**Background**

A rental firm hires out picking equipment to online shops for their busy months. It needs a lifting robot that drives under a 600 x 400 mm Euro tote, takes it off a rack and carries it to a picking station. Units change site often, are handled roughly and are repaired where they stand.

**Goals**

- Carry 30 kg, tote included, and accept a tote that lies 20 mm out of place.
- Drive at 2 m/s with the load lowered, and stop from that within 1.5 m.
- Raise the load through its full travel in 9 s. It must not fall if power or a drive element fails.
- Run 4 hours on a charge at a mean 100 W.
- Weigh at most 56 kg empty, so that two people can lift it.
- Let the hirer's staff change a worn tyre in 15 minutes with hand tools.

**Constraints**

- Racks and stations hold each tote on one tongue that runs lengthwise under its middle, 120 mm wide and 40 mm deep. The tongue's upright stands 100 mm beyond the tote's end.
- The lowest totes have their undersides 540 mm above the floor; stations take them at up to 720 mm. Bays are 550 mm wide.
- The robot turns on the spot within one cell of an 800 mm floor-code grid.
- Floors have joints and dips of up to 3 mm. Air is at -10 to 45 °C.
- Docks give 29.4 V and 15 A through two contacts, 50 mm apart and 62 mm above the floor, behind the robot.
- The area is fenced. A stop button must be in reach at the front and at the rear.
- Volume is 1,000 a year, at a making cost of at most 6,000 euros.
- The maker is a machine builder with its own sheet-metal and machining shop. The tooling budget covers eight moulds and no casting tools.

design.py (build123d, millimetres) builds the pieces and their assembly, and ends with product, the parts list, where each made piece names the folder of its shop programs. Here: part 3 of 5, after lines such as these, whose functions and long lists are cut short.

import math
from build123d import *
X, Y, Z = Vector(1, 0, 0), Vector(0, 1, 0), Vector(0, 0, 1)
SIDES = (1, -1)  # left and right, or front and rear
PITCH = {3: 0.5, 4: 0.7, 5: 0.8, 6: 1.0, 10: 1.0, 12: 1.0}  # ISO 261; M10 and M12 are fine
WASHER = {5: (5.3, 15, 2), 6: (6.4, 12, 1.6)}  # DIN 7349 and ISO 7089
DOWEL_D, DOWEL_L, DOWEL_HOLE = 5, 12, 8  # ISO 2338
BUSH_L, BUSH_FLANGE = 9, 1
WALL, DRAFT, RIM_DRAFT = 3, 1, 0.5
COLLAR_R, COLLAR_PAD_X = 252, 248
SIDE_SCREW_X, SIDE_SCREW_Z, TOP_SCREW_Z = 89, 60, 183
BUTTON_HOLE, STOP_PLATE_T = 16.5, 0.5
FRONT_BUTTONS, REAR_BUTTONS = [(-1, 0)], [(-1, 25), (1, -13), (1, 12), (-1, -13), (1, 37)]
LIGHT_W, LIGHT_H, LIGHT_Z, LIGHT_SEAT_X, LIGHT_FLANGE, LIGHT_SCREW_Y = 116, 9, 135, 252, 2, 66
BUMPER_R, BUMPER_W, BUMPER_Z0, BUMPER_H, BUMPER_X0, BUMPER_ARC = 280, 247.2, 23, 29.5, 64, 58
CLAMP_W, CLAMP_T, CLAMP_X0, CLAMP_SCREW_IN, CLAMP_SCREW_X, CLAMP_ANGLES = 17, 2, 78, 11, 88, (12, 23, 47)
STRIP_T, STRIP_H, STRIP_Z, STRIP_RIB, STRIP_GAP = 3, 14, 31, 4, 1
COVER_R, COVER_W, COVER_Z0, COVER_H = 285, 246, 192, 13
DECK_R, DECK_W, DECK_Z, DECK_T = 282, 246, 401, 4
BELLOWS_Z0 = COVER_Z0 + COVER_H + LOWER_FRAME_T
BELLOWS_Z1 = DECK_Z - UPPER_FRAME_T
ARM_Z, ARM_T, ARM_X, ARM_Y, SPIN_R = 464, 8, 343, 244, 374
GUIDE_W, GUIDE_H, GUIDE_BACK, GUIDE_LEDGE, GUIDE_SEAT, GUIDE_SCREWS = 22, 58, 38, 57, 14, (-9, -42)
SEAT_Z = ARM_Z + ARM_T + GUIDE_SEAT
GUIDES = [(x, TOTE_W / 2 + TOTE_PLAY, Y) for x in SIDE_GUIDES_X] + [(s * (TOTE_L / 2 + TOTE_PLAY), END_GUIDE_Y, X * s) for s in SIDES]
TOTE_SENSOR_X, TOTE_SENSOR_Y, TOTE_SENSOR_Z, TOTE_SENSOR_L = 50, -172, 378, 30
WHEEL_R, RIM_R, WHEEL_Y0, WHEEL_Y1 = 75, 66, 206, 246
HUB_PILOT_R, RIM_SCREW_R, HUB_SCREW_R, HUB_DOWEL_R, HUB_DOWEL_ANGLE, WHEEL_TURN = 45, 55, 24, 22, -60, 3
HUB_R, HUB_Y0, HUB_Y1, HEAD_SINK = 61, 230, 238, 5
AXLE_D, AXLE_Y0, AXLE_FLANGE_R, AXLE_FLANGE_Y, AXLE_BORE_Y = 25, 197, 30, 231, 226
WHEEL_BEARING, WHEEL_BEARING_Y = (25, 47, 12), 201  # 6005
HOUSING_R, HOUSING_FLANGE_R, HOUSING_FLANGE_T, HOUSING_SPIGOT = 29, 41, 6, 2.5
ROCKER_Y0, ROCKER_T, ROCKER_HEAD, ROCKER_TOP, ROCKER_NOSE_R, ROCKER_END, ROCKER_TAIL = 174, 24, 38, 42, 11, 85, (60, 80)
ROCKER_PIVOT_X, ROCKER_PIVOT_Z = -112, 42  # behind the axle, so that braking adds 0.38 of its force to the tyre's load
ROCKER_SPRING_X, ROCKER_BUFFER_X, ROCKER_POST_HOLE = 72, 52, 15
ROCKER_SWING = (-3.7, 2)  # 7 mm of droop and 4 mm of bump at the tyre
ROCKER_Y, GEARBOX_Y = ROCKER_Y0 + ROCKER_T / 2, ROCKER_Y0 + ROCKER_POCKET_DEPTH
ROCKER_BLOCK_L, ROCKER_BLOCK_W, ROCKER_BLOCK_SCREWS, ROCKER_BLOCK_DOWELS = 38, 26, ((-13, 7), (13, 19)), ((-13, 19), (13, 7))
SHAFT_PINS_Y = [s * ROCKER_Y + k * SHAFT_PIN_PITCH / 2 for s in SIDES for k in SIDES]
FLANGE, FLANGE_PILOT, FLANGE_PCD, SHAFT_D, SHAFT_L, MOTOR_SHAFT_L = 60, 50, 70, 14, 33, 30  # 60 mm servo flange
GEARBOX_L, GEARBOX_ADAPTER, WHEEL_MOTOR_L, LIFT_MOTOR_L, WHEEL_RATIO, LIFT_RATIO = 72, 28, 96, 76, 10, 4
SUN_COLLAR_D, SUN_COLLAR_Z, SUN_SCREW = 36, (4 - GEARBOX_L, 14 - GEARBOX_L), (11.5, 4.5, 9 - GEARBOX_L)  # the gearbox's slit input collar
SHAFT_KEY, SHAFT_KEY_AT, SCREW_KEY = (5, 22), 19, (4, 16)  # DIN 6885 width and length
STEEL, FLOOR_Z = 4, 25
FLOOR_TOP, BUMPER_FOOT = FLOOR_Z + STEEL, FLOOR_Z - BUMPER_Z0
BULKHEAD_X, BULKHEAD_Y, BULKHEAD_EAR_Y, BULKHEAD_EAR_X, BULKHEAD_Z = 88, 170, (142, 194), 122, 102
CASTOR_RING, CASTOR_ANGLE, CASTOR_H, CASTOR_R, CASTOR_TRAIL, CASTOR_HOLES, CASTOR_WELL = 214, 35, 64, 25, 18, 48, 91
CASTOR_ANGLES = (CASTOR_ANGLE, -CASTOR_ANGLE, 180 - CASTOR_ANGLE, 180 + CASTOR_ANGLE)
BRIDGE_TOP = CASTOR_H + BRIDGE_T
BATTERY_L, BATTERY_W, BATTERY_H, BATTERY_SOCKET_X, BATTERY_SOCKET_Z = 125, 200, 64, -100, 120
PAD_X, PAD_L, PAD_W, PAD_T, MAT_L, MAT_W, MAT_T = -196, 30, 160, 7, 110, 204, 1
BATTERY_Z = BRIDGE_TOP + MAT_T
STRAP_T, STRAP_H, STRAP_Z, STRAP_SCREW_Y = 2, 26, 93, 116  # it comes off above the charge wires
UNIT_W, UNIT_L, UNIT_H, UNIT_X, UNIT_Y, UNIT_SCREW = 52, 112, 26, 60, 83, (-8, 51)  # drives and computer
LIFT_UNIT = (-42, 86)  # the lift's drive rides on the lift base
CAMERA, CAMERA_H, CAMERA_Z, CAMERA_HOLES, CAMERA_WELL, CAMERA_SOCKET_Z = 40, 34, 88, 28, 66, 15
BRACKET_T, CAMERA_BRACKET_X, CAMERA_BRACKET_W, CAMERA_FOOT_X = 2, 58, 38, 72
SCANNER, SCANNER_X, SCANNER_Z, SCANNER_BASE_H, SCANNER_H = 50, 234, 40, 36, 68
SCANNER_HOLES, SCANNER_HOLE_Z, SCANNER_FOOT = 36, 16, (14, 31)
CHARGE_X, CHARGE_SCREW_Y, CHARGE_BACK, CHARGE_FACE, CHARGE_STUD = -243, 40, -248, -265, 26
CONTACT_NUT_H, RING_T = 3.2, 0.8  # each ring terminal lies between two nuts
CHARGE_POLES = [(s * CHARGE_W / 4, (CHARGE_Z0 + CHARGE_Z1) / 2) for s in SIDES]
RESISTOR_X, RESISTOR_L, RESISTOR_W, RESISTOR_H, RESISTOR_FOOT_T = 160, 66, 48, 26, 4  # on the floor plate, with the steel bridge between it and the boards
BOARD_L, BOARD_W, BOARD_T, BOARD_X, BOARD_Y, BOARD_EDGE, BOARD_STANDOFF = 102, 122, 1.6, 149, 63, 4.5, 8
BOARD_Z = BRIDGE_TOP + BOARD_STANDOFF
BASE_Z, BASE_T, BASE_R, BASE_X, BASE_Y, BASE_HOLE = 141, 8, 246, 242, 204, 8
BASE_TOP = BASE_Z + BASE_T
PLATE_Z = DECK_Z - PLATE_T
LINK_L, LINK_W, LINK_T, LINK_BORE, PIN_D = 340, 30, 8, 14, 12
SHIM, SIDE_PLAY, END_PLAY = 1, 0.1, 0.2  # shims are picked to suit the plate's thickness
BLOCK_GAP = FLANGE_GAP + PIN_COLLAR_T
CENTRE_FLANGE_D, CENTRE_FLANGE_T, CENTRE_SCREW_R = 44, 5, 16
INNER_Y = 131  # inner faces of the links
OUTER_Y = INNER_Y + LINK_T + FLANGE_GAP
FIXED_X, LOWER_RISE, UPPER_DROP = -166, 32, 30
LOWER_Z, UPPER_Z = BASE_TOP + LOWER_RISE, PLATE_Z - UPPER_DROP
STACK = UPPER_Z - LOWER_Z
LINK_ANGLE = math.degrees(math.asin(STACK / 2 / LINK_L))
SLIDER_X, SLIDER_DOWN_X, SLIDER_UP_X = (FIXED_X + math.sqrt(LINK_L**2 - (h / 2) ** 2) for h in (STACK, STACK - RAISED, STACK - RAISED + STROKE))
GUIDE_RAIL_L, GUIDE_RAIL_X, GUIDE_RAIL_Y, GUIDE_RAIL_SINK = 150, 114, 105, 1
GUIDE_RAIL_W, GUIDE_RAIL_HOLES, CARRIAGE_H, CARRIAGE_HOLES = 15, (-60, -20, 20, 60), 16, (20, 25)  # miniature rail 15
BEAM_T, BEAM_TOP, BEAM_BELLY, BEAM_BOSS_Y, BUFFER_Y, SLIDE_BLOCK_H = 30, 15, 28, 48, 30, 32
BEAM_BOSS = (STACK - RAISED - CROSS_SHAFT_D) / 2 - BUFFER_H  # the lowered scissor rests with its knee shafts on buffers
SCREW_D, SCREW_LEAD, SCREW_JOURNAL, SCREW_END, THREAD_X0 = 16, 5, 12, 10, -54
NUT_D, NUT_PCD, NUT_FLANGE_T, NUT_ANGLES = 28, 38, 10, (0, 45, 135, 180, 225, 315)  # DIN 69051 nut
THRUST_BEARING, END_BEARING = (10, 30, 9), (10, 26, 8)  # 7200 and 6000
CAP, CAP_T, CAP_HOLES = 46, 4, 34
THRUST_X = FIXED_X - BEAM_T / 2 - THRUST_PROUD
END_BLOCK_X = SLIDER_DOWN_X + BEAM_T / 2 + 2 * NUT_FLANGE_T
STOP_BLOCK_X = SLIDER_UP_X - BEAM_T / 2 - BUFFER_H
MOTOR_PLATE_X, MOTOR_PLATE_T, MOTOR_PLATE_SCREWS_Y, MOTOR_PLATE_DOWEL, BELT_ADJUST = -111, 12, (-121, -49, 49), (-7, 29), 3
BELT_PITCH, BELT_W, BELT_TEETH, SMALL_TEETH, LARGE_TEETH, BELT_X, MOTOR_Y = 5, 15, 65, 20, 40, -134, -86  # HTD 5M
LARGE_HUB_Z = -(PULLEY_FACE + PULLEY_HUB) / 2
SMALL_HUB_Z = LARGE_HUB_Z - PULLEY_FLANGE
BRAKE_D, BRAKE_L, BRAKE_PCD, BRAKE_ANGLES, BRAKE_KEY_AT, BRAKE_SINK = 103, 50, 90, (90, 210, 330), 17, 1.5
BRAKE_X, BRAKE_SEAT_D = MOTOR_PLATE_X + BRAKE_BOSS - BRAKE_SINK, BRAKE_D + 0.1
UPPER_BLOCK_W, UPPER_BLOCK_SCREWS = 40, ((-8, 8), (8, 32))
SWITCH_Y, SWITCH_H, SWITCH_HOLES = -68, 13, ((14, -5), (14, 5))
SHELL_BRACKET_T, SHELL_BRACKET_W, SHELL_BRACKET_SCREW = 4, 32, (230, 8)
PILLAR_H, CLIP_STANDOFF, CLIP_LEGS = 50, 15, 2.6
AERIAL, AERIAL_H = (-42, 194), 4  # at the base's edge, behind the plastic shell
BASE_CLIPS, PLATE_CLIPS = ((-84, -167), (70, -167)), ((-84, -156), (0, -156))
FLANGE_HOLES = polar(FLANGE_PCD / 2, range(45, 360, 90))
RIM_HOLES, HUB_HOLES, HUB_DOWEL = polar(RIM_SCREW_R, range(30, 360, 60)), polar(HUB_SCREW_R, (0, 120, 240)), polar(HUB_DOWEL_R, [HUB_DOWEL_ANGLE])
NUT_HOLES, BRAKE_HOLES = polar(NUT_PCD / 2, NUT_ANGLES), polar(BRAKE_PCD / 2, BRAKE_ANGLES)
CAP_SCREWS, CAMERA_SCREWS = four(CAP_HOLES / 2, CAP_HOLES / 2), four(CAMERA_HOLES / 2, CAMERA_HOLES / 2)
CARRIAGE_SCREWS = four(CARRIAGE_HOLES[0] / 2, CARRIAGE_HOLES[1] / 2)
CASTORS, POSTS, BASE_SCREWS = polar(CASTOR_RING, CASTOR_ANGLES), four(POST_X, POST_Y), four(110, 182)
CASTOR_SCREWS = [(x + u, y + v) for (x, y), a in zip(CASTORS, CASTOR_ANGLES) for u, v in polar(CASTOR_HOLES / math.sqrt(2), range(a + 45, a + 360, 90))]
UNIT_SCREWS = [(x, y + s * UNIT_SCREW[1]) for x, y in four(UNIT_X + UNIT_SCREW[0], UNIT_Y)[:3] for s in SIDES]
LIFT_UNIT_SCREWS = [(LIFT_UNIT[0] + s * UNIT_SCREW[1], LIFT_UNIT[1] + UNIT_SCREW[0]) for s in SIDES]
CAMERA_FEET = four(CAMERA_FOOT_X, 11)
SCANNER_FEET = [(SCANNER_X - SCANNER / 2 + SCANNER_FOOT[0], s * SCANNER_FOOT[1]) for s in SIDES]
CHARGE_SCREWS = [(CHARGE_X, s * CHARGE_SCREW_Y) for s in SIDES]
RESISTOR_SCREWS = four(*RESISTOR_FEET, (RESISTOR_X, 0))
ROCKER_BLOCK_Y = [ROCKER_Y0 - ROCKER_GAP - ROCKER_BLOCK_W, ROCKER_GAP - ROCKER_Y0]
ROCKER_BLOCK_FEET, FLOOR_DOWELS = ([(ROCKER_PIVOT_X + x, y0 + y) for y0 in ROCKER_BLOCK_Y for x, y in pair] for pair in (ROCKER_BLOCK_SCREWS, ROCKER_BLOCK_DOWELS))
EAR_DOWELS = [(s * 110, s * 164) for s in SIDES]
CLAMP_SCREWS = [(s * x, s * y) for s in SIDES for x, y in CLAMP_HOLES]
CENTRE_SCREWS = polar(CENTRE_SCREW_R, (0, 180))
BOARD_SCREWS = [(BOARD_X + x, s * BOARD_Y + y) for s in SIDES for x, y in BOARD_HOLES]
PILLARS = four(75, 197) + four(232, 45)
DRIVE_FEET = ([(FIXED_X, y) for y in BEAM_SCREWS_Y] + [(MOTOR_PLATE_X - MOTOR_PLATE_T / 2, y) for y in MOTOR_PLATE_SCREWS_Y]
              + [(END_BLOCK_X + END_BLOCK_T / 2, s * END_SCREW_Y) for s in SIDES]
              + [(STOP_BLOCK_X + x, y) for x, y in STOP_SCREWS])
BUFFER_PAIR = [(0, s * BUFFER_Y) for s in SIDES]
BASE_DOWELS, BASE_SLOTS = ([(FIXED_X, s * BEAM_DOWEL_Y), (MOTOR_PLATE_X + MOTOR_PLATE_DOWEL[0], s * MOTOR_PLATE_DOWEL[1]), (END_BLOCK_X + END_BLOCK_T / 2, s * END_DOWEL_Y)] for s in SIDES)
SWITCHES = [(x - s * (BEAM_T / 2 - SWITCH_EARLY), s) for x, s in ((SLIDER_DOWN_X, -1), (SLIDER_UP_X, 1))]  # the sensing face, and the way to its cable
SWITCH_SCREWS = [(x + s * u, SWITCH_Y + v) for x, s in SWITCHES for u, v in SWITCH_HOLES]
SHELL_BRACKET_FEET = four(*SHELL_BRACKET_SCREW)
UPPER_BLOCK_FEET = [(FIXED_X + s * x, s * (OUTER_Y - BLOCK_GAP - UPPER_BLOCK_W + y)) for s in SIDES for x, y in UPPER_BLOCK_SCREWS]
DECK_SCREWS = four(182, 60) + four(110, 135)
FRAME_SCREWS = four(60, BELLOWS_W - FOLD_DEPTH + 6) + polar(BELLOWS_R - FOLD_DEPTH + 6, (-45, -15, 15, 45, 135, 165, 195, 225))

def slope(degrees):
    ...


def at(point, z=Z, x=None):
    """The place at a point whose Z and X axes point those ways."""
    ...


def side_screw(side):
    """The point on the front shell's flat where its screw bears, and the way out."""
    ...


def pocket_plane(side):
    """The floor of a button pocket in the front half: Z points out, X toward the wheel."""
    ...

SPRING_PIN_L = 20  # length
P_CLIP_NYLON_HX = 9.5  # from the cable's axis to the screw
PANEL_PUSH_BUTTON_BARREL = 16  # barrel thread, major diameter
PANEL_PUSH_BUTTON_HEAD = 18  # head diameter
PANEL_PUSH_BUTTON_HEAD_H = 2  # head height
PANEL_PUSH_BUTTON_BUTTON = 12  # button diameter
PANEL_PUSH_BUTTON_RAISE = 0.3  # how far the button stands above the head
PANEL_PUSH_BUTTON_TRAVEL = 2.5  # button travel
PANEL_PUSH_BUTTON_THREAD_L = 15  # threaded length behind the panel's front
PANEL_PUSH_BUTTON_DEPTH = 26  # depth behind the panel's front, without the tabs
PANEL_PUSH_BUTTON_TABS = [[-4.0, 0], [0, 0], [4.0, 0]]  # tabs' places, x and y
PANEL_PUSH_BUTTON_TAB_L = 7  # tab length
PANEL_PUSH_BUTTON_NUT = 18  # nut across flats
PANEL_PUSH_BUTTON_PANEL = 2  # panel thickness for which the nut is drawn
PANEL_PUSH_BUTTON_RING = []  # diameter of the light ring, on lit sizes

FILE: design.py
def make_panel_push_button_body():
    with BuildPart() as body:
        with Locations((0, 0, PANEL_PUSH_BUTTON_HEAD_H / 2)):
            Cylinder(PANEL_PUSH_BUTTON_HEAD / 2, PANEL_PUSH_BUTTON_HEAD_H)
        chamfer(body.edges().sort_by(Axis.Z)[-1], 0.8)
        with Locations((0, 0, -PANEL_PUSH_BUTTON_THREAD_L / 2)):
            Cylinder(PANEL_PUSH_BUTTON_BARREL / 2, PANEL_PUSH_BUTTON_THREAD_L)
        with Locations((0, 0, -PANEL_PUSH_BUTTON_DEPTH / 2)):
            Cylinder(PANEL_PUSH_BUTTON_BARREL / 2 - 1, PANEL_PUSH_BUTTON_DEPTH)  # plastic switch block
        with Locations(*[(x, y, -PANEL_PUSH_BUTTON_DEPTH - PANEL_PUSH_BUTTON_TAB_L / 2) for x, y in PANEL_PUSH_BUTTON_TABS]):
            Box(0.5, 2.2 if PANEL_PUSH_BUTTON_BARREL < 14 else 2.8, PANEL_PUSH_BUTTON_TAB_L)
        with Locations(*[Location((x, y, -PANEL_PUSH_BUTTON_DEPTH - PANEL_PUSH_BUTTON_TAB_L + 2), (0, 90, 0)) for x, y in PANEL_PUSH_BUTTON_TABS]):
            Cylinder(0.6, 1, mode=Mode.SUBTRACT)
        for ring in PANEL_PUSH_BUTTON_RING:  # light ring round the button
            with Locations((0, 0, PANEL_PUSH_BUTTON_HEAD_H)):
                Cylinder(ring / 2, 0.5, mode=Mode.SUBTRACT)
        with Locations((0, 0, PANEL_PUSH_BUTTON_HEAD_H - 2.6 - PANEL_PUSH_BUTTON_TRAVEL)):
            Cylinder(PANEL_PUSH_BUTTON_BUTTON / 2 + 0.1, 9, align=(Align.CENTER, Align.CENTER, Align.MIN), mode=Mode.SUBTRACT)
    return body.part


def make_panel_push_button_button():
    with BuildPart() as button:
        with Locations((0, 0, PANEL_PUSH_BUTTON_HEAD_H - 2.5)):
            Cylinder(PANEL_PUSH_BUTTON_BUTTON / 2, 2.5 + PANEL_PUSH_BUTTON_RAISE, align=(Align.CENTER, Align.CENTER, Align.MIN))
        fillet(button.edges().sort_by(Axis.Z)[-1], 0.25)
    return button.part


def make_panel_push_button_nut():
    with BuildPart() as nut:
        with BuildSketch(Plane.XY.offset(-PANEL_PUSH_BUTTON_PANEL)):
            RegularPolygon(PANEL_PUSH_BUTTON_NUT / 2, 6, major_radius=False)
            Circle(PANEL_PUSH_BUTTON_BARREL / 2 + 0.04, mode=Mode.SUBTRACT)
        extrude(amount=-3)
    return nut.part


EMERGENCY_STOP_D = 16  # threaded body in the hole
EMERGENCY_STOP_COLLAR = 20  # collar diameter
EMERGENCY_STOP_COLLAR_H = 5  # collar height
EMERGENCY_STOP_HEAD = 30  # mushroom head diameter
EMERGENCY_STOP_HEAD_H = 14  # head height
EMERGENCY_STOP_RISE = 27  # head's top above the panel, without a key
EMERGENCY_STOP_TRAVEL = 4  # travel to the latch
EMERGENCY_STOP_KEY_D = 0  # lock barrel in the head, 0 for twist release
EMERGENCY_STOP_PANEL = 2  # panel thickness that it is drawn for
EMERGENCY_STOP_MAX_PANEL = 3.5  # thickest panel
EMERGENCY_STOP_NUT = 20  # fixing ring diameter
EMERGENCY_STOP_NUT_H = 4  # fixing ring height
EMERGENCY_STOP_DEEP = 28  # depth behind the panel's front, without solder tabs
EMERGENCY_STOP_BLOCK_W = 8.8  # width of one contact block
EMERGENCY_STOP_BLOCK_L = 17.8  # length of the contact blocks
EMERGENCY_STOP_BLOCKS = 2  # contact blocks side by side
EMERGENCY_STOP_SCREW = 0  # head of a terminal screw, turned from behind (0: solder tabs)
EMERGENCY_STOP_TERM_W = 2.8  # solder tab's width (0: screw terminals)
EMERGENCY_STOP_TERM_T = 0.5  # solder tab's thickness
EMERGENCY_STOP_TERM_L = 6  # solder tab's length


def make_emergency_stop_body():
    with BuildPart() as body:
        Cylinder(EMERGENCY_STOP_COLLAR / 2, EMERGENCY_STOP_COLLAR_H, align=(Align.CENTER, Align.CENTER, Align.MIN))
        fillet(body.edges().group_by(Axis.Z)[-1], 1.2)
        Cylinder(EMERGENCY_STOP_D / 2, EMERGENCY_STOP_MAX_PANEL + EMERGENCY_STOP_NUT_H + 2, rotation=(180, 0, 0), align=(Align.CENTER, Align.CENTER, Align.MIN))
        with Locations((0, 0, EMERGENCY_STOP_COLLAR_H)):
            Cylinder(0.41 * EMERGENCY_STOP_D + 0.15, 2 * EMERGENCY_STOP_TRAVEL + 2, mode=Mode.SUBTRACT)  # the head's stem slides here
    return body.part


def make_emergency_stop_head():
    with BuildPart() as head:
        with Locations((0, 0, EMERGENCY_STOP_RISE - EMERGENCY_STOP_HEAD_H / 2)):
            Cylinder(EMERGENCY_STOP_HEAD / 2, EMERGENCY_STOP_HEAD_H)
        fillet(head.edges().group_by(Axis.Z)[-1], 0.5 * EMERGENCY_STOP_HEAD_H)
        fillet(head.edges().group_by(Axis.Z)[0], 1.5)
        with Locations((0, 0, EMERGENCY_STOP_COLLAR_H - 0.8)):
            Cylinder(0.41 * EMERGENCY_STOP_D, EMERGENCY_STOP_RISE - EMERGENCY_STOP_COLLAR_H - 2, align=(Align.CENTER, Align.CENTER, Align.MIN))
        if EMERGENCY_STOP_KEY_D:
            with Locations((0, 0, EMERGENCY_STOP_RISE - 1)):
                Cylinder(EMERGENCY_STOP_KEY_D / 2, 5, align=(Align.CENTER, Align.CENTER, Align.MIN))
            with Locations((0, 0, EMERGENCY_STOP_RISE + 4)):
                Box(2, 0.55 * EMERGENCY_STOP_KEY_D, 6, mode=Mode.SUBTRACT)  # keyway
        else:
            with BuildSketch(Plane.XY.offset(EMERGENCY_STOP_RISE)):  # arrows that show the way to turn
                for a in (0, 120, 240):
                    SlotArc(CenterArc((0, 0), 0.19 * EMERGENCY_STOP_HEAD, a, 60), 0.035 * EMERGENCY_STOP_HEAD)
                    with Locations(Location((0.19 * EMERGENCY_STOP_HEAD * math.cos(math.radians(a)), 0.19 * EMERGENCY_STOP_HEAD * math.sin(math.radians(a)), 0), (0, 0, a + 30))):
                        RegularPolygon(0.07 * EMERGENCY_STOP_HEAD, 3)
            extrude(amount=-0.7, mode=Mode.SUBTRACT)
    return head.part


def make_emergency_stop_nut():
    with BuildPart() as nut:
        with Locations((0, 0, -EMERGENCY_STOP_PANEL - EMERGENCY_STOP_NUT_H / 2)):
            Cylinder(EMERGENCY_STOP_NUT / 2, EMERGENCY_STOP_NUT_H)
            with PolarLocations(EMERGENCY_STOP_NUT / 2, 12):
                Cylinder(0.05 * EMERGENCY_STOP_NUT, EMERGENCY_STOP_NUT_H, mode=Mode.SUBTRACT)
            Cylinder(EMERGENCY_STOP_D / 2, EMERGENCY_STOP_NUT_H, mode=Mode.SUBTRACT)
    return nut.part


def make_emergency_stop_contacts():
    top = -EMERGENCY_STOP_MAX_PANEL - EMERGENCY_STOP_NUT_H - 2
    with BuildPart() as contacts:
        with Locations((0, 0, top - 3)):
            Box(EMERGENCY_STOP_COLLAR, EMERGENCY_STOP_COLLAR, 6)  # coupling on the body's end
        fillet(contacts.edges().filter_by(Axis.Z), 2)
        with Locations((0, 0, (top - 6 - EMERGENCY_STOP_DEEP) / 2)):
            with GridLocations(EMERGENCY_STOP_BLOCK_W, 0, EMERGENCY_STOP_BLOCKS, 1):
                Box(EMERGENCY_STOP_BLOCK_W - 0.3, EMERGENCY_STOP_BLOCK_L, EMERGENCY_STOP_DEEP + top - 6)
        if EMERGENCY_STOP_SCREW:
            with GridLocations(EMERGENCY_STOP_BLOCK_W, EMERGENCY_STOP_BLOCK_L, EMERGENCY_STOP_BLOCKS, 2):
                with Locations((0, 0, 8 - EMERGENCY_STOP_DEEP)):
                    Box(4.5, 12, 4.5, mode=Mode.SUBTRACT)  # the wire goes in at the block's end
            with GridLocations(EMERGENCY_STOP_BLOCK_W, EMERGENCY_STOP_BLOCK_L - 10, EMERGENCY_STOP_BLOCKS, 2):
                with Locations((0, 0, -EMERGENCY_STOP_DEEP)):
                    Cylinder(EMERGENCY_STOP_SCREW / 2 + 0.5, 6, mode=Mode.SUBTRACT)
                with Locations((0, 0, 2.2 - EMERGENCY_STOP_DEEP)):
                    Cylinder(EMERGENCY_STOP_SCREW / 2, 2.4)  # terminal screw, sunk
                with Locations((0, 0, 1 - EMERGENCY_STOP_DEEP)):
                    Box(EMERGENCY_STOP_SCREW, 1, 1.6, mode=Mode.SUBTRACT)
        else:
            with Locations((0, 0, -EMERGENCY_STOP_DEEP - EMERGENCY_STOP_TERM_L / 2)):
                with GridLocations(EMERGENCY_STOP_BLOCK_W, EMERGENCY_STOP_BLOCK_L - 1.6 * EMERGENCY_STOP_TERM_W, EMERGENCY_STOP_BLOCKS, 2):
                    Box(EMERGENCY_STOP_TERM_W, EMERGENCY_STOP_TERM_T, EMERGENCY_STOP_TERM_L)
    return contacts.part


# ---------------------------------------------------------------- Places of the copies
HOME, ABOUT_TURN = Location(), Rot(0, 0, 180)
ENDS = (HOME, ABOUT_TURN)


def up(points, z):
    return [Pos(x, y, z) for x, y in points]

def down(points, z):
    return [at((x, y, z), -Z, X) for x, y in points]


def each(frames, places):
    return [f * p for f in frames for p in places]


def along(frames, *zs):
    return each(frames, [Pos(0, 0, z) for z in zs])


AXLES = [at((0, 0, WHEEL_R), Y * s, X) for s in SIDES]
WHEELS = each(AXLES, [Rot(0, 0, WHEEL_TURN)])
SCREW = [at((0, 0, LOWER_Z), X, Y)]
GEARBOXES = [at((0, s * GEARBOX_Y, WHEEL_R), Y * s, X * -s) for s in SIDES] + [at((MOTOR_PLATE_X, MOTOR_Y, LOWER_Z), -X, -Z)]
MOTORS = along([*GEARBOXES[:2], GEARBOXES[2] * Rot(0, 0, 90)], -GEARBOX_L)  # all with their outlets up
ROCKERS = [at((0, s * ROCKER_Y + ROCKER_T / 2, WHEEL_R), -Y, X) for s in SIDES]
ROCKER_BUSHES = [at((ROCKER_PIVOT_X, y + (1 + s) * ROCKER_BLOCK_W / 2, ROCKER_PIVOT_Z), Y * s, X) for y in ROCKER_BLOCK_Y for s in SIDES]
MID_X, MID_Z = (FIXED_X + SLIDER_X) / 2, (LOWER_Z + UPPER_Z) / 2
LOWER_CROSS, UPPER_CROSS = (MID_X, LOWER_Z + STACK / 4), (MID_X, UPPER_Z - STACK / 4)
# x, z, the inner face of the link that turns, that link, and what holds the pin
PIVOTS = [(FIXED_X, LOWER_Z, INNER_Y, "lower inner links", "chassis"), (SLIDER_X, LOWER_Z, OUTER_Y, "{} lower outer link", "slider"),
          (FIXED_X, UPPER_Z, OUTER_Y, "{} upper outer link", "tray"), (SLIDER_X, UPPER_Z, INNER_Y, "upper inner links", "{} upper slider"),
          (*LOWER_CROSS, OUTER_Y, "{} lower outer link", "lower inner links"), (SLIDER_X, MID_Z, OUTER_Y, "{} upper outer link", "lower inner links"),
          (FIXED_X, MID_Z, OUTER_Y, "{} lower outer link", "upper inner links"), (*UPPER_CROSS, OUTER_Y, "{} upper outer link", "upper inner links")]
JOURNALS = [at((x, s * (y - BUSH_FLANGE), z), Y * s, X) for x, z, y, _, _ in PIVOTS for s in SIDES]
JOURNAL_ENDS = along(JOURNALS, BUSH_L)
LINKS = [at((x, s * y, z), Y * s, (1, 0, rise * slope(LINK_ANGLE))) for x, z in (LOWER_CROSS, UPPER_CROSS) for y, rise in ((INNER_Y, 1), (OUTER_Y, -1)) for s in SIDES]
RAILS = [p for face, z in ((up, BASE_TOP - GUIDE_RAIL_SINK), (down, PLATE_Z + GUIDE_RAIL_SINK)) for p in face([(GUIDE_RAIL_X, s * GUIDE_RAIL_Y) for s in SIDES], z)]
CARRIAGES = each(RAILS, [Pos(SLIDER_X - GUIDE_RAIL_X, 0, 0)])
LINK_CLIPS = [LINKS[k] * Pos(u * LINK_L / 4, 0, LINK_T) * Rot(0, 0, v * 90) for k, u, v in ((1, -1, 1), (1, 1, -1), (7, 1, 1), (7, -1, -1))]
CLIPS = ([at((x, y, BASE_TOP), Z, Y) for x, y in BASE_CLIPS[::-1]] + along(LINK_CLIPS, CLIP_STANDOFF) + [at((x, y, PLATE_Z), -Z, -Y) for x, y in PLATE_CLIPS])
# Left drive, right drive, lift drive, computer
UNITS = [*up([(UNIT_X, s * UNIT_Y) for s in SIDES], FLOOR_TOP), at((*LIFT_UNIT, BASE_TOP), Z, Y), at((-UNIT_X, UNIT_Y, FLOOR_TOP), Z, -X)]
PANEL = [end * pocket_plane(s).location * Pos(u, 0, 0) for end, row in zip(ENDS, (FRONT_BUTTONS, REAR_BUTTONS)) for s, u in row]
STOP_BUTTONS, PUSH_BUTTONS = PANEL[:2], dict(zip(("Power", "Reset", "Release"), PANEL[2:]))
LIGHT_BOARD = at((LIGHT_SEAT_X - LIGHT_FLANGE - BOARD_T, 0, LIGHT_Z), X, Y)
GUIDE_PLACES = [at((x, s * y, ARM_Z + ARM_T), Z, (way.X, s * way.Y, 0)) for s in SIDES for x, y, way in GUIDES]
BATTERY_X, SCANNER_BACK = -BULKHEAD_X - STEEL, SCANNER_X - SCANNER / 2

PLACES = {
    "Floor plate": [Pos(0, 0, FLOOR_Z)],
    "Bulkhead": ENDS,
    "Weld nut": down(BASE_SCREWS, BASE_Z - STEEL),
    "Castor bridge": ENDS,
    "Bumper rail": ENDS,
    "Castor plate": [Pos(x, y, CASTOR_H) * Rot(0, 0, a) for (x, y), a in zip(CASTORS, CASTOR_ANGLES)],
    "Castor fork": up(CASTORS, CASTOR_H),
    "Castor wheel": [at((x - CASTOR_TRAIL, y, CASTOR_R), Y) for x, y in CASTORS],
    "Castor washer": down(CASTOR_SCREWS, CASTOR_H - 2),
    "Castor screw": down(CASTOR_SCREWS, CASTOR_H - 2 - WASHER[5][2]),
    "Left rocker": ROCKERS[:1],
    "Right rocker": ROCKERS[1:],
    "Rocker block": [Pos(ROCKER_PIVOT_X, y, FLOOR_TOP) for y in ROCKER_BLOCK_Y],
    "Rocker shaft": [at((ROCKER_PIVOT_X, 0, ROCKER_PIVOT_Z), Y, X)],
    "Spring pin": [at((ROCKER_PIVOT_X, y, ROCKER_PIVOT_Z - SPRING_PIN_L / 2), -Z, Y) for y in SHAFT_PINS_Y],
    "Spring post": [Pos(ROCKER_SPRING_X, s * ROCKER_Y, FLOOR_TOP) for s in SIDES],
    "Rocker spring": [Pos(ROCKER_SPRING_X, s * ROCKER_Y, ROCKER_TAIL[1]) for s in SIDES],
    "Floor screw": down(ROCKER_BLOCK_FEET + [(ROCKER_SPRING_X, s * ROCKER_Y) for s in SIDES], FLOOR_Z),
    "Buffer": (up([(ROCKER_BUFFER_X, s * ROCKER_Y) for s in SIDES], FLOOR_TOP) + down([(0, s * ROCKER_Y) for s in SIDES], BASE_Z)
               + up([(x, y) for x in (FIXED_X, SLIDER_X) for _, y in BUFFER_PAIR], LOWER_Z + BEAM_BOSS) + [at((STOP_BLOCK_X, y, LOWER_Z), X) for _, y in BUFFER_PAIR]),
    "Bearing housing": AXLES,
    "Housing screw": each(AXLES, up(FLANGE_HOLES, ROCKER_Y0 + ROCKER_T + HOUSING_FLANGE_T)),
    "Wheel bearing outer ring": along(AXLES, WHEEL_BEARING_Y, WHEEL_BEARING_Y + WHEEL_BEARING[2]),
    "Wheel bearing inner ring": along(AXLES, WHEEL_BEARING_Y, WHEEL_BEARING_Y + WHEEL_BEARING[2]),
    "Housing circlip": along(AXLES, WHEEL_BEARING_Y + 2 * WHEEL_BEARING[2] + 0.05),
    "Axle": WHEELS,
    "Axle circlip": along(WHEELS, WHEEL_BEARING_Y - 1.25),
    "Wheel hub": WHEELS,
    "Wheel rim": WHEELS,
    "Tyre": WHEELS,
    "Wheel screw, thread lock": each(WHEELS, up(HUB_HOLES + RIM_HOLES, WHEEL_Y1 - HEAD_SINK)),
    "Dowel": (each(WHEELS, up(HUB_DOWEL, AXLE_FLANGE_Y)) + down([p for pair in zip(BASE_DOWELS, BASE_SLOTS) for p in pair], BASE_TOP + DOWEL_HOLE)
              + down(FLOOR_DOWELS, FLOOR_TOP + DOWEL_HOLE) + down(EAR_DOWELS, BASE_TOP)),
    "Wheel gearbox housing": GEARBOXES[:2],
    "Wheel gearbox sun": GEARBOXES[:2],
    "Wheel gearbox carrier": along(WHEELS, GEARBOX_Y),
    "Shaft key": along(WHEELS, GEARBOX_Y + SHAFT_KEY_AT) + along(GEARBOXES[2:], SHAFT_KEY_AT),
    "Wheel motor stator": MOTORS[:2],
    "Wheel motor rotor": MOTORS[:2],
    "Motor screw": each(MOTORS, down(FLANGE_HOLES, -7)),
    "Collar screw": each(GEARBOXES, [at(SUN_SCREW, Y)]),
    "Servo drive": UNITS[:3],
    "Navigation computer": UNITS[3:],
    "Unit screw": up(UNIT_SCREWS + CHARGE_SCREWS, FLOOR_TOP + 4),
    "Drive screw": up(LIFT_UNIT_SCREWS, BASE_TOP + 4),
    "Foot screw": up(CAMERA_FEET + SCANNER_FEET, FLOOR_TOP + BRACKET_T),
    "Camera bracket": [Pos(0, 0, FLOOR_TOP)],
    "Floor camera": [Pos(0, 0, CAMERA_Z)],
    "Scanner bracket": [Pos(SCANNER_BACK, 0, FLOOR_TOP)],
    "Laser scanner": [Pos(SCANNER_X, 0, SCANNER_Z)],
    "Sensor screw": up(CAMERA_SCREWS, CAMERA_Z + CAMERA_H + BRACKET_T) + [at((SCANNER_BACK - BRACKET_T, s * SCANNER_HOLES / 2, SCANNER_Z + SCANNER_HOLE_Z), -X) for s in SIDES],
    "Brake resistor": [Pos(RESISTOR_X, 0, FLOOR_TOP)],
    "Resistor screw": up(RESISTOR_SCREWS, FLOOR_TOP + RESISTOR_FOOT_T),
    "Charge block": [Pos(CHARGE_X, 0, FLOOR_TOP)],
    "Charge contact": [Pos(CHARGE_FACE, y, z) for y, z in CHARGE_POLES],
    "Contact nut": [at((CHARGE_BACK + x, y, z), X) for x in (0, CONTACT_NUT_H + RING_T) for y, z in CHARGE_POLES],
    "Board standoff": up(BOARD_SCREWS, BRIDGE_TOP),
    "Power board": [Pos(BOARD_X, BOARD_Y, BOARD_Z)],
    "Controller board": [Pos(BOARD_X, -BOARD_Y, BOARD_Z)],
    "Board screw": up(BOARD_SCREWS, BOARD_Z + BOARD_T),
    "Battery mat": [Pos(BATTERY_X, 0, BRIDGE_TOP)],
    "Battery": [Pos(BATTERY_X, 0, BATTERY_Z)],
    "Battery pad": [Pos(PAD_X, 0, BATTERY_Z + BATTERY_H), at((BATTERY_X - BATTERY_L, 0, STRAP_Z), -X, Z)],
    "Battery strap": [Pos(BATTERY_X, 0, STRAP_Z)],
    "Strap screw": [at((BATTERY_X - STRAP_T, s * STRAP_SCREW_Y, STRAP_Z), -X) for s in SIDES],
    "Lift base": [Pos(0, 0, BASE_Z)],
    "Lift base washer": up(BASE_SCREWS, BASE_TOP),
    "Lift base screw": up(BASE_SCREWS, BASE_TOP + WASHER[6][2]),
    "Guide rail": RAILS,
    "Guide carriage": CARRIAGES,
    "Rail screw": each(RAILS, [Pos(x, 0, 5.5) for x in GUIDE_RAIL_HOLES]),
    "Carriage screw": each(CARRIAGES, up(CARRIAGE_SCREWS, CARRIAGE_H + SLIDE_BLOCK_H)),
    "Rear beam": [Pos(FIXED_X, 0, LOWER_Z)],
    "Crossbar": [Pos(SLIDER_X, 0, LOWER_Z)],
    "End block": [Pos(END_BLOCK_X, 0, LOWER_Z)],
    "Stop block": [Pos(STOP_BLOCK_X, 0, LOWER_Z)],
    "Motor plate": [Pos(MOTOR_PLATE_X, 0, LOWER_Z)],
    "Block screw": down(DRIVE_FEET, BASE_Z),
    "Ball screw": SCREW,
    "Ball nut": along(SCREW, SLIDER_X + BEAM_T / 2),
    "Nut screw": each(SCREW, up(NUT_HOLES, SLIDER_X + BEAM_T / 2 + NUT_FLANGE_T)),
    "Thrust bearing outer ring": along(SCREW, THRUST_X + THRUST_BEARING[2], THRUST_X),
    "Thrust bearing inner ring": along(SCREW, THRUST_X + THRUST_BEARING[2], THRUST_X),
    "Lock nut": each(SCREW, down([(0, 0)], THRUST_X)),
    "Bearing cap": along(SCREW, THRUST_X - CAP_T),
    "Bearing cap screw": each(SCREW, down(CAP_SCREWS, THRUST_X - CAP_T)),
    "End bearing outer ring": along(SCREW, END_BLOCK_X + 2),
    "End bearing inner ring": along(SCREW, END_BLOCK_X + 2),
    "End circlip": along(SCREW, END_BLOCK_X + END_BEARING[2] + 2.05),
    "Screw key": along(SCREW, BRAKE_X + BRAKE_KEY_AT, BELT_X),
    "Lift brake body": along(SCREW, BRAKE_X),
    "Lift brake rotor": along(SCREW, BRAKE_X),
    "Brake screw": each(SCREW, up(BRAKE_HOLES, BRAKE_X + BRAKE_L)),
    "Large pulley": along(SCREW, BELT_X),
    "Small pulley": along(GEARBOXES[2:], MOTOR_PLATE_X - BELT_X),
    "Pulley set screw": [SCREW[0] * at((0, SCREW_JOURNAL / 2 + 6, BELT_X + LARGE_HUB_Z), Y), GEARBOXES[2] * at((0, SHAFT_D / 2 + 6, MOTOR_PLATE_X - BELT_X + SMALL_HUB_Z), Y)],
    "Timing belt": along(SCREW, BELT_X),
    "Lift gearbox housing": GEARBOXES[2:],
    "Lift gearbox sun": GEARBOXES[2:],
    "Lift gearbox carrier": GEARBOXES[2:],
    "Gearbox screw": each(GEARBOXES[2:], up(FLANGE_HOLES, MOTOR_PLATE_T)),
    "Lift motor stator": MOTORS[2:],
    "Lift motor rotor": MOTORS[2:],
    "Limit switch": [at((x, SWITCH_Y, BASE_TOP), Z, X * s) for x, s in SWITCHES],
    "Switch screw": up(SWITCH_SCREWS, BASE_TOP + 5),
    "Scissor link": LINKS,
    "Stub pin": along(JOURNALS[:8], -SIDE_PLAY),
    "Centre pin": LINKS[:2],
    "Centre pin screw": each(LINKS[:2], down(CENTRE_SCREWS, -CENTRE_FLANGE_T)),
    "Cross shaft": [at((x, 0, z), Y, X) for x, z, *_ in PIVOTS[5:]],
    "Bush": each(JOURNALS, down([(0, 0)], BUSH_FLANGE)) + ROCKER_BUSHES,
    "Shim": along(JOURNAL_ENDS, END_PLAY / 2),
    "Pivot circlip": along(JOURNAL_ENDS, SHIM + END_PLAY + 0.05),
    "Top plate": [Pos(0, 0, PLATE_Z)],
    "Upper pivot block": [at((FIXED_X, s * (OUTER_Y - BLOCK_GAP - UPPER_BLOCK_W), UPPER_Z), Z, X * s) for s in SIDES],
    "Pivot block screw, thread lock": up(UPPER_BLOCK_FEET, DECK_Z - 3),
    "Slide block": [at((SLIDER_X, s * GUIDE_RAIL_Y, UPPER_Z), Z, X * s) for s in SIDES],
    "Clip standoff": LINK_CLIPS,
    "Cable clip": each(CLIPS, [Pos(P_CLIP_NYLON_HX, 0, 0) * ABOUT_TURN]),
    "Clip screw": along(CLIPS, CLIP_LEGS),
    "Tote sensor": [Pos(TOTE_SENSOR_X, TOTE_SENSOR_Y, TOTE_SENSOR_Z)],
    "Sensor nut": down([(TOTE_SENSOR_X, TOTE_SENSOR_Y)], PLATE_Z) + up([(TOTE_SENSOR_X, TOTE_SENSOR_Y)], DECK_Z),
    "Shell bracket": each(ENDS, [Pos(COLLAR_PAD_X, 0, BASE_TOP)]),
    "Bracket screw": up(SHELL_BRACKET_FEET, BASE_TOP + SHELL_BRACKET_T),
    "Front shell": [HOME],
    "Rear shell": [ABOUT_TURN],
    "Shell screw": each(ENDS, [at((COLLAR_R, 0, TOP_SCREW_Z), X), *[at(*side_screw(s)) for s in SIDES]]),
    "Light bar": [Pos(LIGHT_SEAT_X, 0, LIGHT_Z)],
    "Light board": [LIGHT_BOARD],
    "Light screw": each([LIGHT_BOARD], down([(s * LIGHT_SCREW_Y, 0) for s in SIDES], 0)),
    "Stop plate": STOP_BUTTONS,
    "Emergency stop body": along(STOP_BUTTONS, STOP_PLATE_T),
    "Emergency stop head": along(STOP_BUTTONS, STOP_PLATE_T),
    "Emergency stop contacts": each(STOP_BUTTONS, [at((0, 0, STOP_PLATE_T), Z, Y)]),
    "Emergency stop nut": along(STOP_BUTTONS, EMERGENCY_STOP_PANEL - WALL),
    **{f"{name} {part}": along([place], z) for name, place in PUSH_BUTTONS.items() for part, z in (("button body", 0), ("button", 0), ("button nut", PANEL_PUSH_BUTTON_PANEL - WALL))},
    "Port cap": PANEL[-1:],
    "Wi-Fi aerial": up([AERIAL], BASE_TOP),
    "Switch strip": along(ENDS, STRIP_Z),
    "Bumper": along(ENDS, BUMPER_Z0),
    "Bumper clamp": along(ENDS, BUMPER_Z0 - CLAMP_T),
    "Bumper screw": down(CLAMP_SCREWS, BUMPER_Z0 - CLAMP_T),
    "Pillar": up(PILLARS, BASE_TOP),
    "Top cover": [Pos(0, 0, COVER_Z0)],
    "Lower bellows frame": [Pos(0, 0, COVER_Z0 + COVER_H)],
    "Bellows": [Pos(0, 0, BELLOWS_Z0)],
    "Upper bellows frame": [Pos(0, 0, BELLOWS_Z1)],
    "Cover screw": up(PILLARS, BELLOWS_Z0),
    "Deck": [Pos(0, 0, DECK_Z)],
    "Deck screw": up(DECK_SCREWS, DECK_Z + DECK_T),
    "Frame screw": up(FRAME_SCREWS, DECK_Z + DECK_T),
    "Tray post": up(POSTS, DECK_Z + DECK_T),
    "Post screw, thread lock": down(POSTS, DECK_Z),
    "Tray arm": [Pos(0, 0, ARM_Z), *down([(0, 0)], ARM_Z + ARM_T)],
    "Arm screw": up(POSTS, ARM_Z + ARM_T),
    "Tote guide": GUIDE_PLACES,
    "Guide screw": each(GUIDE_PLACES, down([(x, 0) for x in GUIDE_SCREWS], -ARM_T)),
    "Tote": [Pos(0, 0, SEAT_Z)],
}


def placed(name, shape):
    return [place * shape for place in PLACES[name]]


# ---------------------------------------------------------------- Words for the product's description
def copies(name, *numbers):
    return [f"{name}-{n}" for n in numbers or range(1, len(PLACES[name]) + 1)]


def share(name, k, size):
    """The k-th set of copies, counted from 1."""
    return copies(name)[size * (k - 1):size * k]


def place_of(copy):
    name, _, n = copy.rpartition("-")
    return PLACES[name][int(n) - 1]


def xyz(v):
    return [round(c, 4) + 0.0 for c in Vector(v)]


def spot(place, *point):
    return xyz((place * Pos(*point)).position)


def heading(place, way=Z):
    return xyz((place * Pos(way)).position - place.position)


def put(names, way=Z, travel=60, **more):
    return [{"put": [names] if isinstance(names, str) else names, "from": xyz(way), "travel": travel, **more}]


def insert(names, travel=30, sense=1):
    """Steps for copies that come in along their own Z axis, one step for each direction."""
    ways = {}
    for name in names:
        ways.setdefault(tuple(heading(place_of(name), Z * sense)), []).append(name)
    return [step for way, same in ways.items() for step in put(same, way, travel)]


def group(name, steps, way=Z, travel=60):
    return [{"group": name, "steps": steps}, *put("@" + name, way, travel)]


def thread(d, start, end, male=False, pitch=None):
    return {"male": male, "d": d, "pitch": pitch or PITCH[d], "from": xyz(start), "to": xyz(end)}


def threads(d, points, z0, z1, male=False, pitch=None):
    return [thread(d, (x, y, z0), (x, y, z1), male, pitch) for x, y in points]


def made(material, finish, *names):
    return {name: {"folder": name.lower().replace(" ", "_"), "material": material, "finish": finish} for name in names}


def bought(what, material, finish, grams, tapped_holes=None, **more):
    return {"bought": what, "material": material, "finish": finish, "grams": grams, **({"threads": tapped_holes} if tapped_holes else {}), **more}


def standard(what, finish, *names):
    return {name: {"bought": what, "finish": finish} for name in names}


def standoff(d, length, grams, stud=8):
    return bought(f"male-female hexagon standoff M{d} x {length} + {stud}", "steel", "zinc steel", grams,
                  threads(d, AXIS, -stud, 0, True) + threads(d, AXIS, length, length - 2.25 * d))


def dowelled(points, face):
    """Dowel holes that run up from a face."""
    return [{"at": [x, y, face + DOWEL_HOLE / 2], "size": "H7", "position": 0.05} for x, y in points]


def hinge(name, on, moves, point, axis=Y, **more):
    return {"name": name, "type": "hinge", "on": on, "moves": moves, "at": xyz(point), "axis": xyz(axis), **more}


def pivot(k, side=0):
    x, z, y, _, _ = PIVOTS[k]
    return xyz((x, side * (y + LINK_T / 2), z))


AXIS = [(0, 0)]
HANDS = ((1, "left", 1), (2, "right", -1))
BUTTONS = (("front stop button", "Emergency stop head-1", EMERGENCY_STOP_TRAVEL), ("rear stop button", "Emergency stop head-2", EMERGENCY_STOP_TRAVEL),
           *[(f"{name.lower()} button", f"{name} button-1", PANEL_PUSH_BUTTON_TRAVEL) for name in PUSH_BUTTONS])
WHEEL_MOTOR = "brushless servo motor 24 V 200 W, 60 mm flange, 0.64 N m, 3000 rpm, with magnetic absolute encoder and 0.6 N m spring brake"
LIFT_MOTOR = "brushless servo motor 24 V 200 W, 60 mm flange, 0.64 N m, 3000 rpm, with magnetic absolute encoder"
BALL_SCREW = "ball screw and nut 16 x 5, thread 258 long, ends machined to order, 13.5 kN"
GUIDE_RAIL = f"profile rail and carriage miniature 15, standard, {GUIDE_RAIL_L} long, 4.61 kN"
CASTOR = "low swivel castor, top plate 60 x 60, 50 x 20 polyurethane, 64 high, 50 kg"
BRAKE = "spring-applied holding brake 8 N m, 24 V 25 W, bore 12, 103 x 50, flange"  # the load turns the screw with 3.3 N m at most, before friction
THRUST = "angular contact ball bearing 7200 B 2RS, 10 x 30 x 9"
STOP_BUTTON = "emergency stop button 16 mm, 30 mm head, twist release, 2 NC"
CHARGE_PLATE = "charging contact plate, 2 poles, 30 A, M4 studs"


def gearbox(name, ratio):
    what = f"planetary gearbox 60 mm, {GEARBOX_L} long, {ratio}:1, 16 N m, sealed, clamp collar for a 14 x 30 motor shaft, keyed 14 mm output"
    return {f"{name} gearbox housing": bought(what, "steel", "grey steel", 720, threads(5, FLANGE_HOLES, 0, -12) + threads(5, FLANGE_HOLES, -GEARBOX_L, 12 - GEARBOX_L)),
            f"{name} gearbox sun": bought(what, "steel", "bright steel", 120, [thread(4, (SUN_SCREW[0], -0.5, SUN_SCREW[2]), (SUN_SCREW[0], -11, SUN_SCREW[2]))]),
            f"{name} gearbox carrier": bought(what, "steel", "bright steel", 270)}


def push_button(name, action):
    what = f"panel push button 16 mm, {action}, flush, 3 A"
    return {f"{name} button body": bought(what, "stainless steel 304", "stainless steel", 13.7, threads(16, AXIS, 0, -15, True, 1)),
            f"{name} button": bought(what, "stainless steel 304", "stainless steel", 2.3),
            f"{name} button nut": bought(what, "nickel brass", "nickel", 2.4, threads(16, AXIS, -2, -5, pitch=1))}


def rocker_of(hand):
    return f"{hand.title()} rocker-1"


def bodies():
    found = {
        "chassis": ["Floor plate-1"],
        "slider": ["Crossbar-1", "Ball nut-1", *copies("Nut screw"), *copies("Buffer", 7, 8), *copies("Guide carriage", 1, 2), *share("Carriage screw", 1, 8)],
        "ball screw": ["Ball screw-1", *copies("Thrust bearing inner ring"), "Lock nut-1", "End bearing inner ring-1", "End circlip-1", *copies("Screw key"),
                       "Lift brake rotor-1", "Large pulley-1", "Pulley set screw-1"],
        "lift pulley": ["Lift gearbox carrier-1", "Shaft key-3", "Small pulley-1", "Pulley set screw-2"],
        "lift rotor": ["Lift motor rotor-1", "Lift gearbox sun-1", "Collar screw-3"],
        "lower inner links": [*copies("Scissor link", 1, 2), *copies("Centre pin"), *copies("Centre pin screw"), "Cross shaft-1",
                              *copies("Clip standoff", 1, 2), *copies("Cable clip", 3, 4), *copies("Clip screw", 3, 4)],
        "upper inner links": [*copies("Scissor link", 5, 6), *copies("Cross shaft", 2, 3)],
        "tray": [*copies("Guide rail", 3, 4), *share("Rail screw", 2, 8), *copies("Cable clip", 7, 8), *copies("Clip screw", 7, 8)]
        + [c for name in ("Top plate", "Upper pivot block", "Pivot block screw, thread lock", "Tote sensor", "Sensor nut", "Upper bellows frame", "Deck", "Deck screw", "Frame screw",
                          "Tray post", "Post screw, thread lock", "Tray arm", "Arm screw", "Tote guide", "Guide screw", "Tote") for c in copies(name)],
    }
    for n, hand, _ in HANDS:
        found[f"{hand} rocker"] = [rocker_of(hand), *(f"{name}-{n}" for name in ("Bearing housing", "Housing circlip", "Wheel gearbox housing", "Wheel motor stator")),
                                   *share("Housing screw", n, 4), *share("Motor screw", n, 4), *share("Wheel bearing outer ring", n, 2), *share("Spring pin", n, 2)]
        found[f"{hand} wheel"] = [*(f"{name}-{n}" for name in ("Axle", "Axle circlip", "Wheel hub", "Wheel rim", "Tyre", "Dowel", "Wheel gearbox carrier", "Shaft key")),
                                  *share("Wheel screw, thread lock", n, 9), *share("Wheel bearing inner ring", n, 2)]
        found[f"{hand} rotor"] = [f"Wheel motor rotor-{n}", f"Wheel gearbox sun-{n}", f"Collar screw-{n}"]
        found[f"{hand} lower outer link"], found[f"{hand} upper outer link"] = [f"Scissor link-{2 + n}"], [f"Scissor link-{6 + n}"]
        found[f"{hand} upper slider"] = [f"Slide block-{n}", f"Guide carriage-{2 + n}", *share("Carriage screw", 2 + n, 4)]
        for k, (*_, link, pin) in enumerate(PIVOTS):
            found[link.format(hand)].append(f"Bush-{2 * k + n}")
            found[pin.format(hand)] += [f"{name}-{2 * k + n}" for name in ("Shim", "Pivot circlip", "Stub pin")[:3 if k < 4 else 2]]
    found["left rocker"].append("Rocker shaft-1")
    found["right upper outer link"] += [*copies("Clip standoff", 3, 4), *copies("Cable clip", 5, 6), *copies("Clip screw", 5, 6)]
    for k in range(1, 5):
        found[f"castor {k}"], found[f"castor wheel {k}"] = [f"Castor fork-{k}"], [f"Castor wheel-{k}"]
    return {**found, **{name: [copy] for name, copy, _ in BUTTONS}}


def joins():
    link_of_bush = (1, 3, 7, 5, 3, 7, 3, 7)
    # Bushes, m6 dowels and bearing rings are tight as sold, and drawn at their nominal sizes
    dowelled = ("Rear beam-1", "Motor plate-1", "End block-1", *copies("Rocker block"), "Lift base-1")
    pressed = [("End bearing inner ring-1", "Ball screw-1"), *[(c, seat) for k, seat in enumerate(dowelled, 2) for c in share("Dowel", k, 2)]]
    found = [["Lift gearbox sun-1", "Lift motor rotor-1", "clamp"], ["Port cap-1", "Rear shell-1", "snap"],
             ["Wi-Fi aerial-1", "Lift base-1", "glue"], *[[c, "Battery-1", "glue"] for c in copies("Battery pad")], ["Battery mat-1", "Castor bridge-2", "glue"],
             ["Bellows-1", "Lower bellows frame-1", "glue"], ["Bellows-1", "Upper bellows frame-1", "glue"],
             *[["Tote-1", c, "rests"] for c in copies("Tote guide")]]
    for n, hand, _ in HANDS:
        found += [[f"{name}-{n}", "Floor plate-1", "weld"] for name in ("Bulkhead", "Castor bridge", "Bumper rail")]  # MIG stitch welds
        found += [[nut, f"Bulkhead-{n}", "weld"] for nut in share("Weld nut", n, 2)]  # projection welds
        found += [[f"Castor bridge-{n}", f"Bulkhead-{n}", "weld"], [f"Tyre-{n}", f"Wheel rim-{n}", "overmould"],
                  [f"Switch strip-{n}", f"Bumper rail-{n}", "glue"], [f"Bumper-{n}", f"Bumper rail-{n}", "snap"], [f"Wheel gearbox sun-{n}", f"Wheel motor rotor-{n}", "clamp"]]
        pressed += [(f"Bush-{2 * k + n}", f"Scissor link-{link + n - 1}") for k, link in enumerate(link_of_bush)]
        pressed += [(f"Stub pin-{2 * k + n}", seat) for k, seat in enumerate(("Rear beam-1", "Crossbar-1", f"Upper pivot block-{n}", f"Slide block-{n}"))]
        pressed += [(bush, f"Rocker block-{n}") for bush in share("Bush", 8 + n, 2)]
        pressed += [(pin, seat) for pin in share("Spring pin", n, 2) for seat in (rocker_of(hand), "Rocker shaft-1")]
        pressed += [(f"Dowel-{n}", f"Axle-{n}"), (f"Centre pin-{n}", f"Scissor link-{n}"), ("Cross shaft-1", f"Scissor link-{n}"),
                    ("Cross shaft-2", f"Scissor link-{4 + n}"), ("Cross shaft-3", f"Scissor link-{4 + n}")]
    return found + [[a, b, "press"] for a, b in pressed]


LIFT_RANGE = [round(SLIDER_X - x, 2) for x in (SLIDER_DOWN_X, SLIDER_UP_X)]


def joints():
    found = [
        {"name": "lift", "type": "slide", "on": "chassis", "moves": "slider", "at": pivot(1), "axis": xyz(-X), "range": LIFT_RANGE},
        hinge("ball screw", "chassis", "ball screw", pivot(0), X),
        hinge("lift pulley", "chassis", "lift pulley", GEARBOXES[2].position, X),
        hinge("lift rotor", "chassis", "lift rotor", MOTORS[2].position, X),
        hinge("scissor foot", "chassis", "lower inner links", pivot(0)),
        # A rocker's range below zero is its droop into dips of the floor. The shaft turns with the left one, and twists when the right one differs.
        hinge("left rocker", "chassis", "left rocker", (ROCKER_PIVOT_X, ROCKER_Y, ROCKER_PIVOT_Z), -Y, range=list(ROCKER_SWING)),
        hinge("right rocker", "left rocker", "right rocker", (ROCKER_PIVOT_X, -ROCKER_Y, ROCKER_PIVOT_Z), -Y, range=list(ROCKER_SWING), flexes="Rocker shaft-1"),
    ]
    for _, hand, s in HANDS:
        found += [hinge(f"{hand} wheel", f"{hand} rocker", f"{hand} wheel", (0, s * (WHEEL_Y0 + WHEEL_Y1) / 2, WHEEL_R)),
                  hinge(f"{hand} rotor", f"{hand} rocker", f"{hand} rotor", (0, s * (GEARBOX_Y - GEARBOX_L), WHEEL_R)),
                  hinge(f"{hand} lower cross", "lower inner links", f"{hand} lower outer link", pivot(4, s)),
                  hinge(f"{hand} front knee", "lower inner links", f"{hand} upper outer link", pivot(5, s))]
    found += [hinge("rear knee", "left lower outer link", "upper inner links", pivot(6, 1)), hinge("tray pivot", "left upper outer link", "tray", pivot(2, 1))]
    found += [{"name": f"{hand} upper slide", "type": "slide", "on": "tray", "moves": f"{hand} upper slider", "at": pivot(3, s), "axis": xyz(-X)} for _, hand, s in HANDS]
    for k, (x, y) in enumerate(CASTORS, 1):
        found += [hinge(f"castor {k}", "chassis", f"castor {k}", (x, y, CASTOR_H), Z), hinge(f"castor wheel {k}", f"castor {k}", f"castor wheel {k}", (x - CASTOR_TRAIL, y, CASTOR_R))]
    return found + [{"name": name, "type": "slide", "on": "chassis", "moves": name, "at": xyz(place_of(copy).position), "axis": heading(place_of(copy), -Z), "range": [0, travel]}
                    for name, copy, travel in BUTTONS]

def drive_unit_steps(n, hand, s):
    out, bearings = Y * s, [[f"Wheel bearing {ring} ring-{k}" for ring in ("outer", "inner")] for k in (2 * n - 1, 2 * n)]
    hub = (put(f"Bearing housing-{n}") + put(bearings[0], out) + put(bearings[1], out) + put(f"Housing circlip-{n}", out) + put(f"Axle-{n}", out)
           + put(f"Axle circlip-{n}", -out) + put(f"Dowel-{n}", out))
    gearmotor = (put([f"Wheel gearbox {part}-{n}" for part in ("housing", "sun", "carrier")]) + put([f"Wheel motor stator-{n}", f"Wheel motor rotor-{n}"], -out)
                 + insert(share("Motor screw", n, 4), 110) + insert([f"Collar screw-{n}"], 40) + put(f"Shaft key-{n}", heading(WHEELS[n - 1], X)))
    unit = (put(rocker_of(hand)) + group(f"{hand} gearmotor", gearmotor, -out) + group(f"{hand} axle", hub, out) + insert(share("Housing screw", n, 4), 80)
            + put(f"Wheel hub-{n}", out) + insert(share("Wheel screw, thread lock", n, 9)[:3])
            + group(f"{hand} tyre", put(f"Wheel rim-{n}") + put(f"Tyre-{n}", out), out) + insert(share("Wheel screw, thread lock", n, 9)[3:]))
    return (group(f"{hand} pivot", put(f"Rocker block-{n}") + insert(share("Bush", 8 + n, 2) + share("Dowel", 4 + n, 2)))
            + [{"group": f"{hand} drive unit", "steps": unit}, {"put": [f"@{hand} drive unit"], "path": [[0, 0, 38], xyz(out * 230)]}])


def rail_steps(k):
    """The carriage is pushed along to reach the last screw."""
    way, screws = heading(RAILS[k - 1]), share("Rail screw", k, 4)
    return put([f"Guide rail-{k}", f"Guide carriage-{k}"], way) + insert(screws[:3]) + put(screws[3], way, 30, aside={f"Guide carriage-{k}": [-50, 0, 0]})


def lift_steps():
    """To change the belt, the tray is set down on its buffers; covers, front shell bracket and lock nut come off, and the screw is wound forward out of the rear beam."""
    gearmotor = (put([f"Lift gearbox {part}-1" for part in ("housing", "sun", "carrier")]) + put(["Lift motor stator-1", "Lift motor rotor-1"], X)
                 + insert(share("Motor screw", 3, 4), 90) + insert(["Collar screw-3"], 40) + put("Shaft key-3", -Z) + put("Small pulley-1", -X) + insert(["Pulley set screw-2"]))
    drive = (put(["Ball screw-1", "Ball nut-1"]) + group("crossbar", put("Crossbar-1") + insert(copies("Stub pin", 3, 4) + copies("Buffer", 7, 8)), -X, 400) + insert(copies("Nut screw"), 60)
             + put("Screw key-1", Y) + put(["Lift brake body-1", "Lift brake rotor-1"], -X, 170)
             + group("motor plate", put("Motor plate-1") + insert(share("Dowel", 3, 2)), -X, 130) + insert(copies("Brake screw"), 65)
             + put("Screw key-2", Y) + group("lift gearmotor", gearmotor, X, 50) + insert(copies("Gearbox screw"))
             + [{"put": ["Timing belt-1"], "path": [[0, -20, 0], [-105, 0, 0]]}] + put("Large pulley-1", -X, 105) + insert(["Pulley set screw-1"], 50)
             + group("rear beam", put("Rear beam-1") + insert(copies("Stub pin", 1, 2) + copies("Buffer", 5, 6) + share("Dowel", 2, 2)), -X)
             + [step for k in (1, 2) for step in put([f"Thrust bearing outer ring-{k}", f"Thrust bearing inner ring-{k}"], -X)]
             + put("Lock nut-1", -X) + put("Bearing cap-1", -X) + insert(copies("Bearing cap screw"))
             + put(["End bearing outer ring-1", "End bearing inner ring-1"], X) + put("End circlip-1", X) + group("end block", put("End block-1") + insert(share("Dowel", 4, 2)), X))
    base = (put("Lift base-1") + insert(share("Dowel", 7, 2)) + insert(copies("Buffer", 3, 4))
            + rail_steps(1) + rail_steps(2)
            + put(copies("Limit switch")) + insert(copies("Switch screw")) + group("stop block", put("Stop block-1") + insert(copies("Buffer", 9, 10)))
            + group("lift drive", drive, Z, 80) + insert(copies("Block screw")) + insert(share("Carriage screw", 1, 8), 50) + put("Servo drive-3") + insert(copies("Drive screw")))
    top = (put("Top plate-1") + rail_steps(3) + rail_steps(4)
           + put(copies("Slide block"), -Z) + insert(share("Carriage screw", 2, 8), 50) + put(copies("Upper pivot block"), -Z) + insert(copies("Pivot block screw, thread lock"))
           + insert(copies("Stub pin", 5, 6, 7, 8), 80) + put("Tote sensor-1") + insert(copies("Sensor nut"))
           + link_steps(5, [7], put(copies("Cross shaft", 2, 3), -Y)) + link_steps(6, [8]))
    scissor = (link_steps(1, [1], put(["Centre pin-1", "Cross shaft-1"], -Y) + insert(share("Centre pin screw", 1, 2)))
               + link_steps(2, [2], put("Centre pin-2", Y) + insert(share("Centre pin screw", 2, 2)))
               + link_steps(3, [3, 9, 13]) + link_steps(7, [5, 11, 15]) + group("upper stage", top, -Y, 400) + link_steps(4, [4, 10, 14]) + link_steps(8, [6, 12, 16])
               + insert(copies("Shim")) + insert(copies("Pivot circlip"))
               + insert(copies("Clip standoff")) + insert(copies("Cable clip"), 20) + insert(copies("Clip screw"), 15))
    return group("lift", base + scissor, Z, 80) + insert(copies("Lift base washer")) + insert(copies("Lift base screw")) + put("Wi-Fi aerial-1", Z, 30)


def link_steps(n, bushes, pins=()):
    return group(f"link {n}", put(f"Scissor link-{n}") + insert(copies("Bush", *bushes)) + list(pins), Y if n % 2 else -Y, 80)


def stop_button_steps(n):
    out = Vector(heading(STOP_BUTTONS[n - 1]))
    return (put(f"Stop plate-{n}", out) + put([f"Emergency stop body-{n}", f"Emergency stop head-{n}"], out) + put(f"Emergency stop nut-{n}", -out, 40)
            + put(f"Emergency stop contacts-{n}", -out, 40))


def push_button_steps(name):
    return insert([f"{name} button body-1", f"{name} button-1"], 50) + insert([f"{name} button nut-1"], 40, -1)
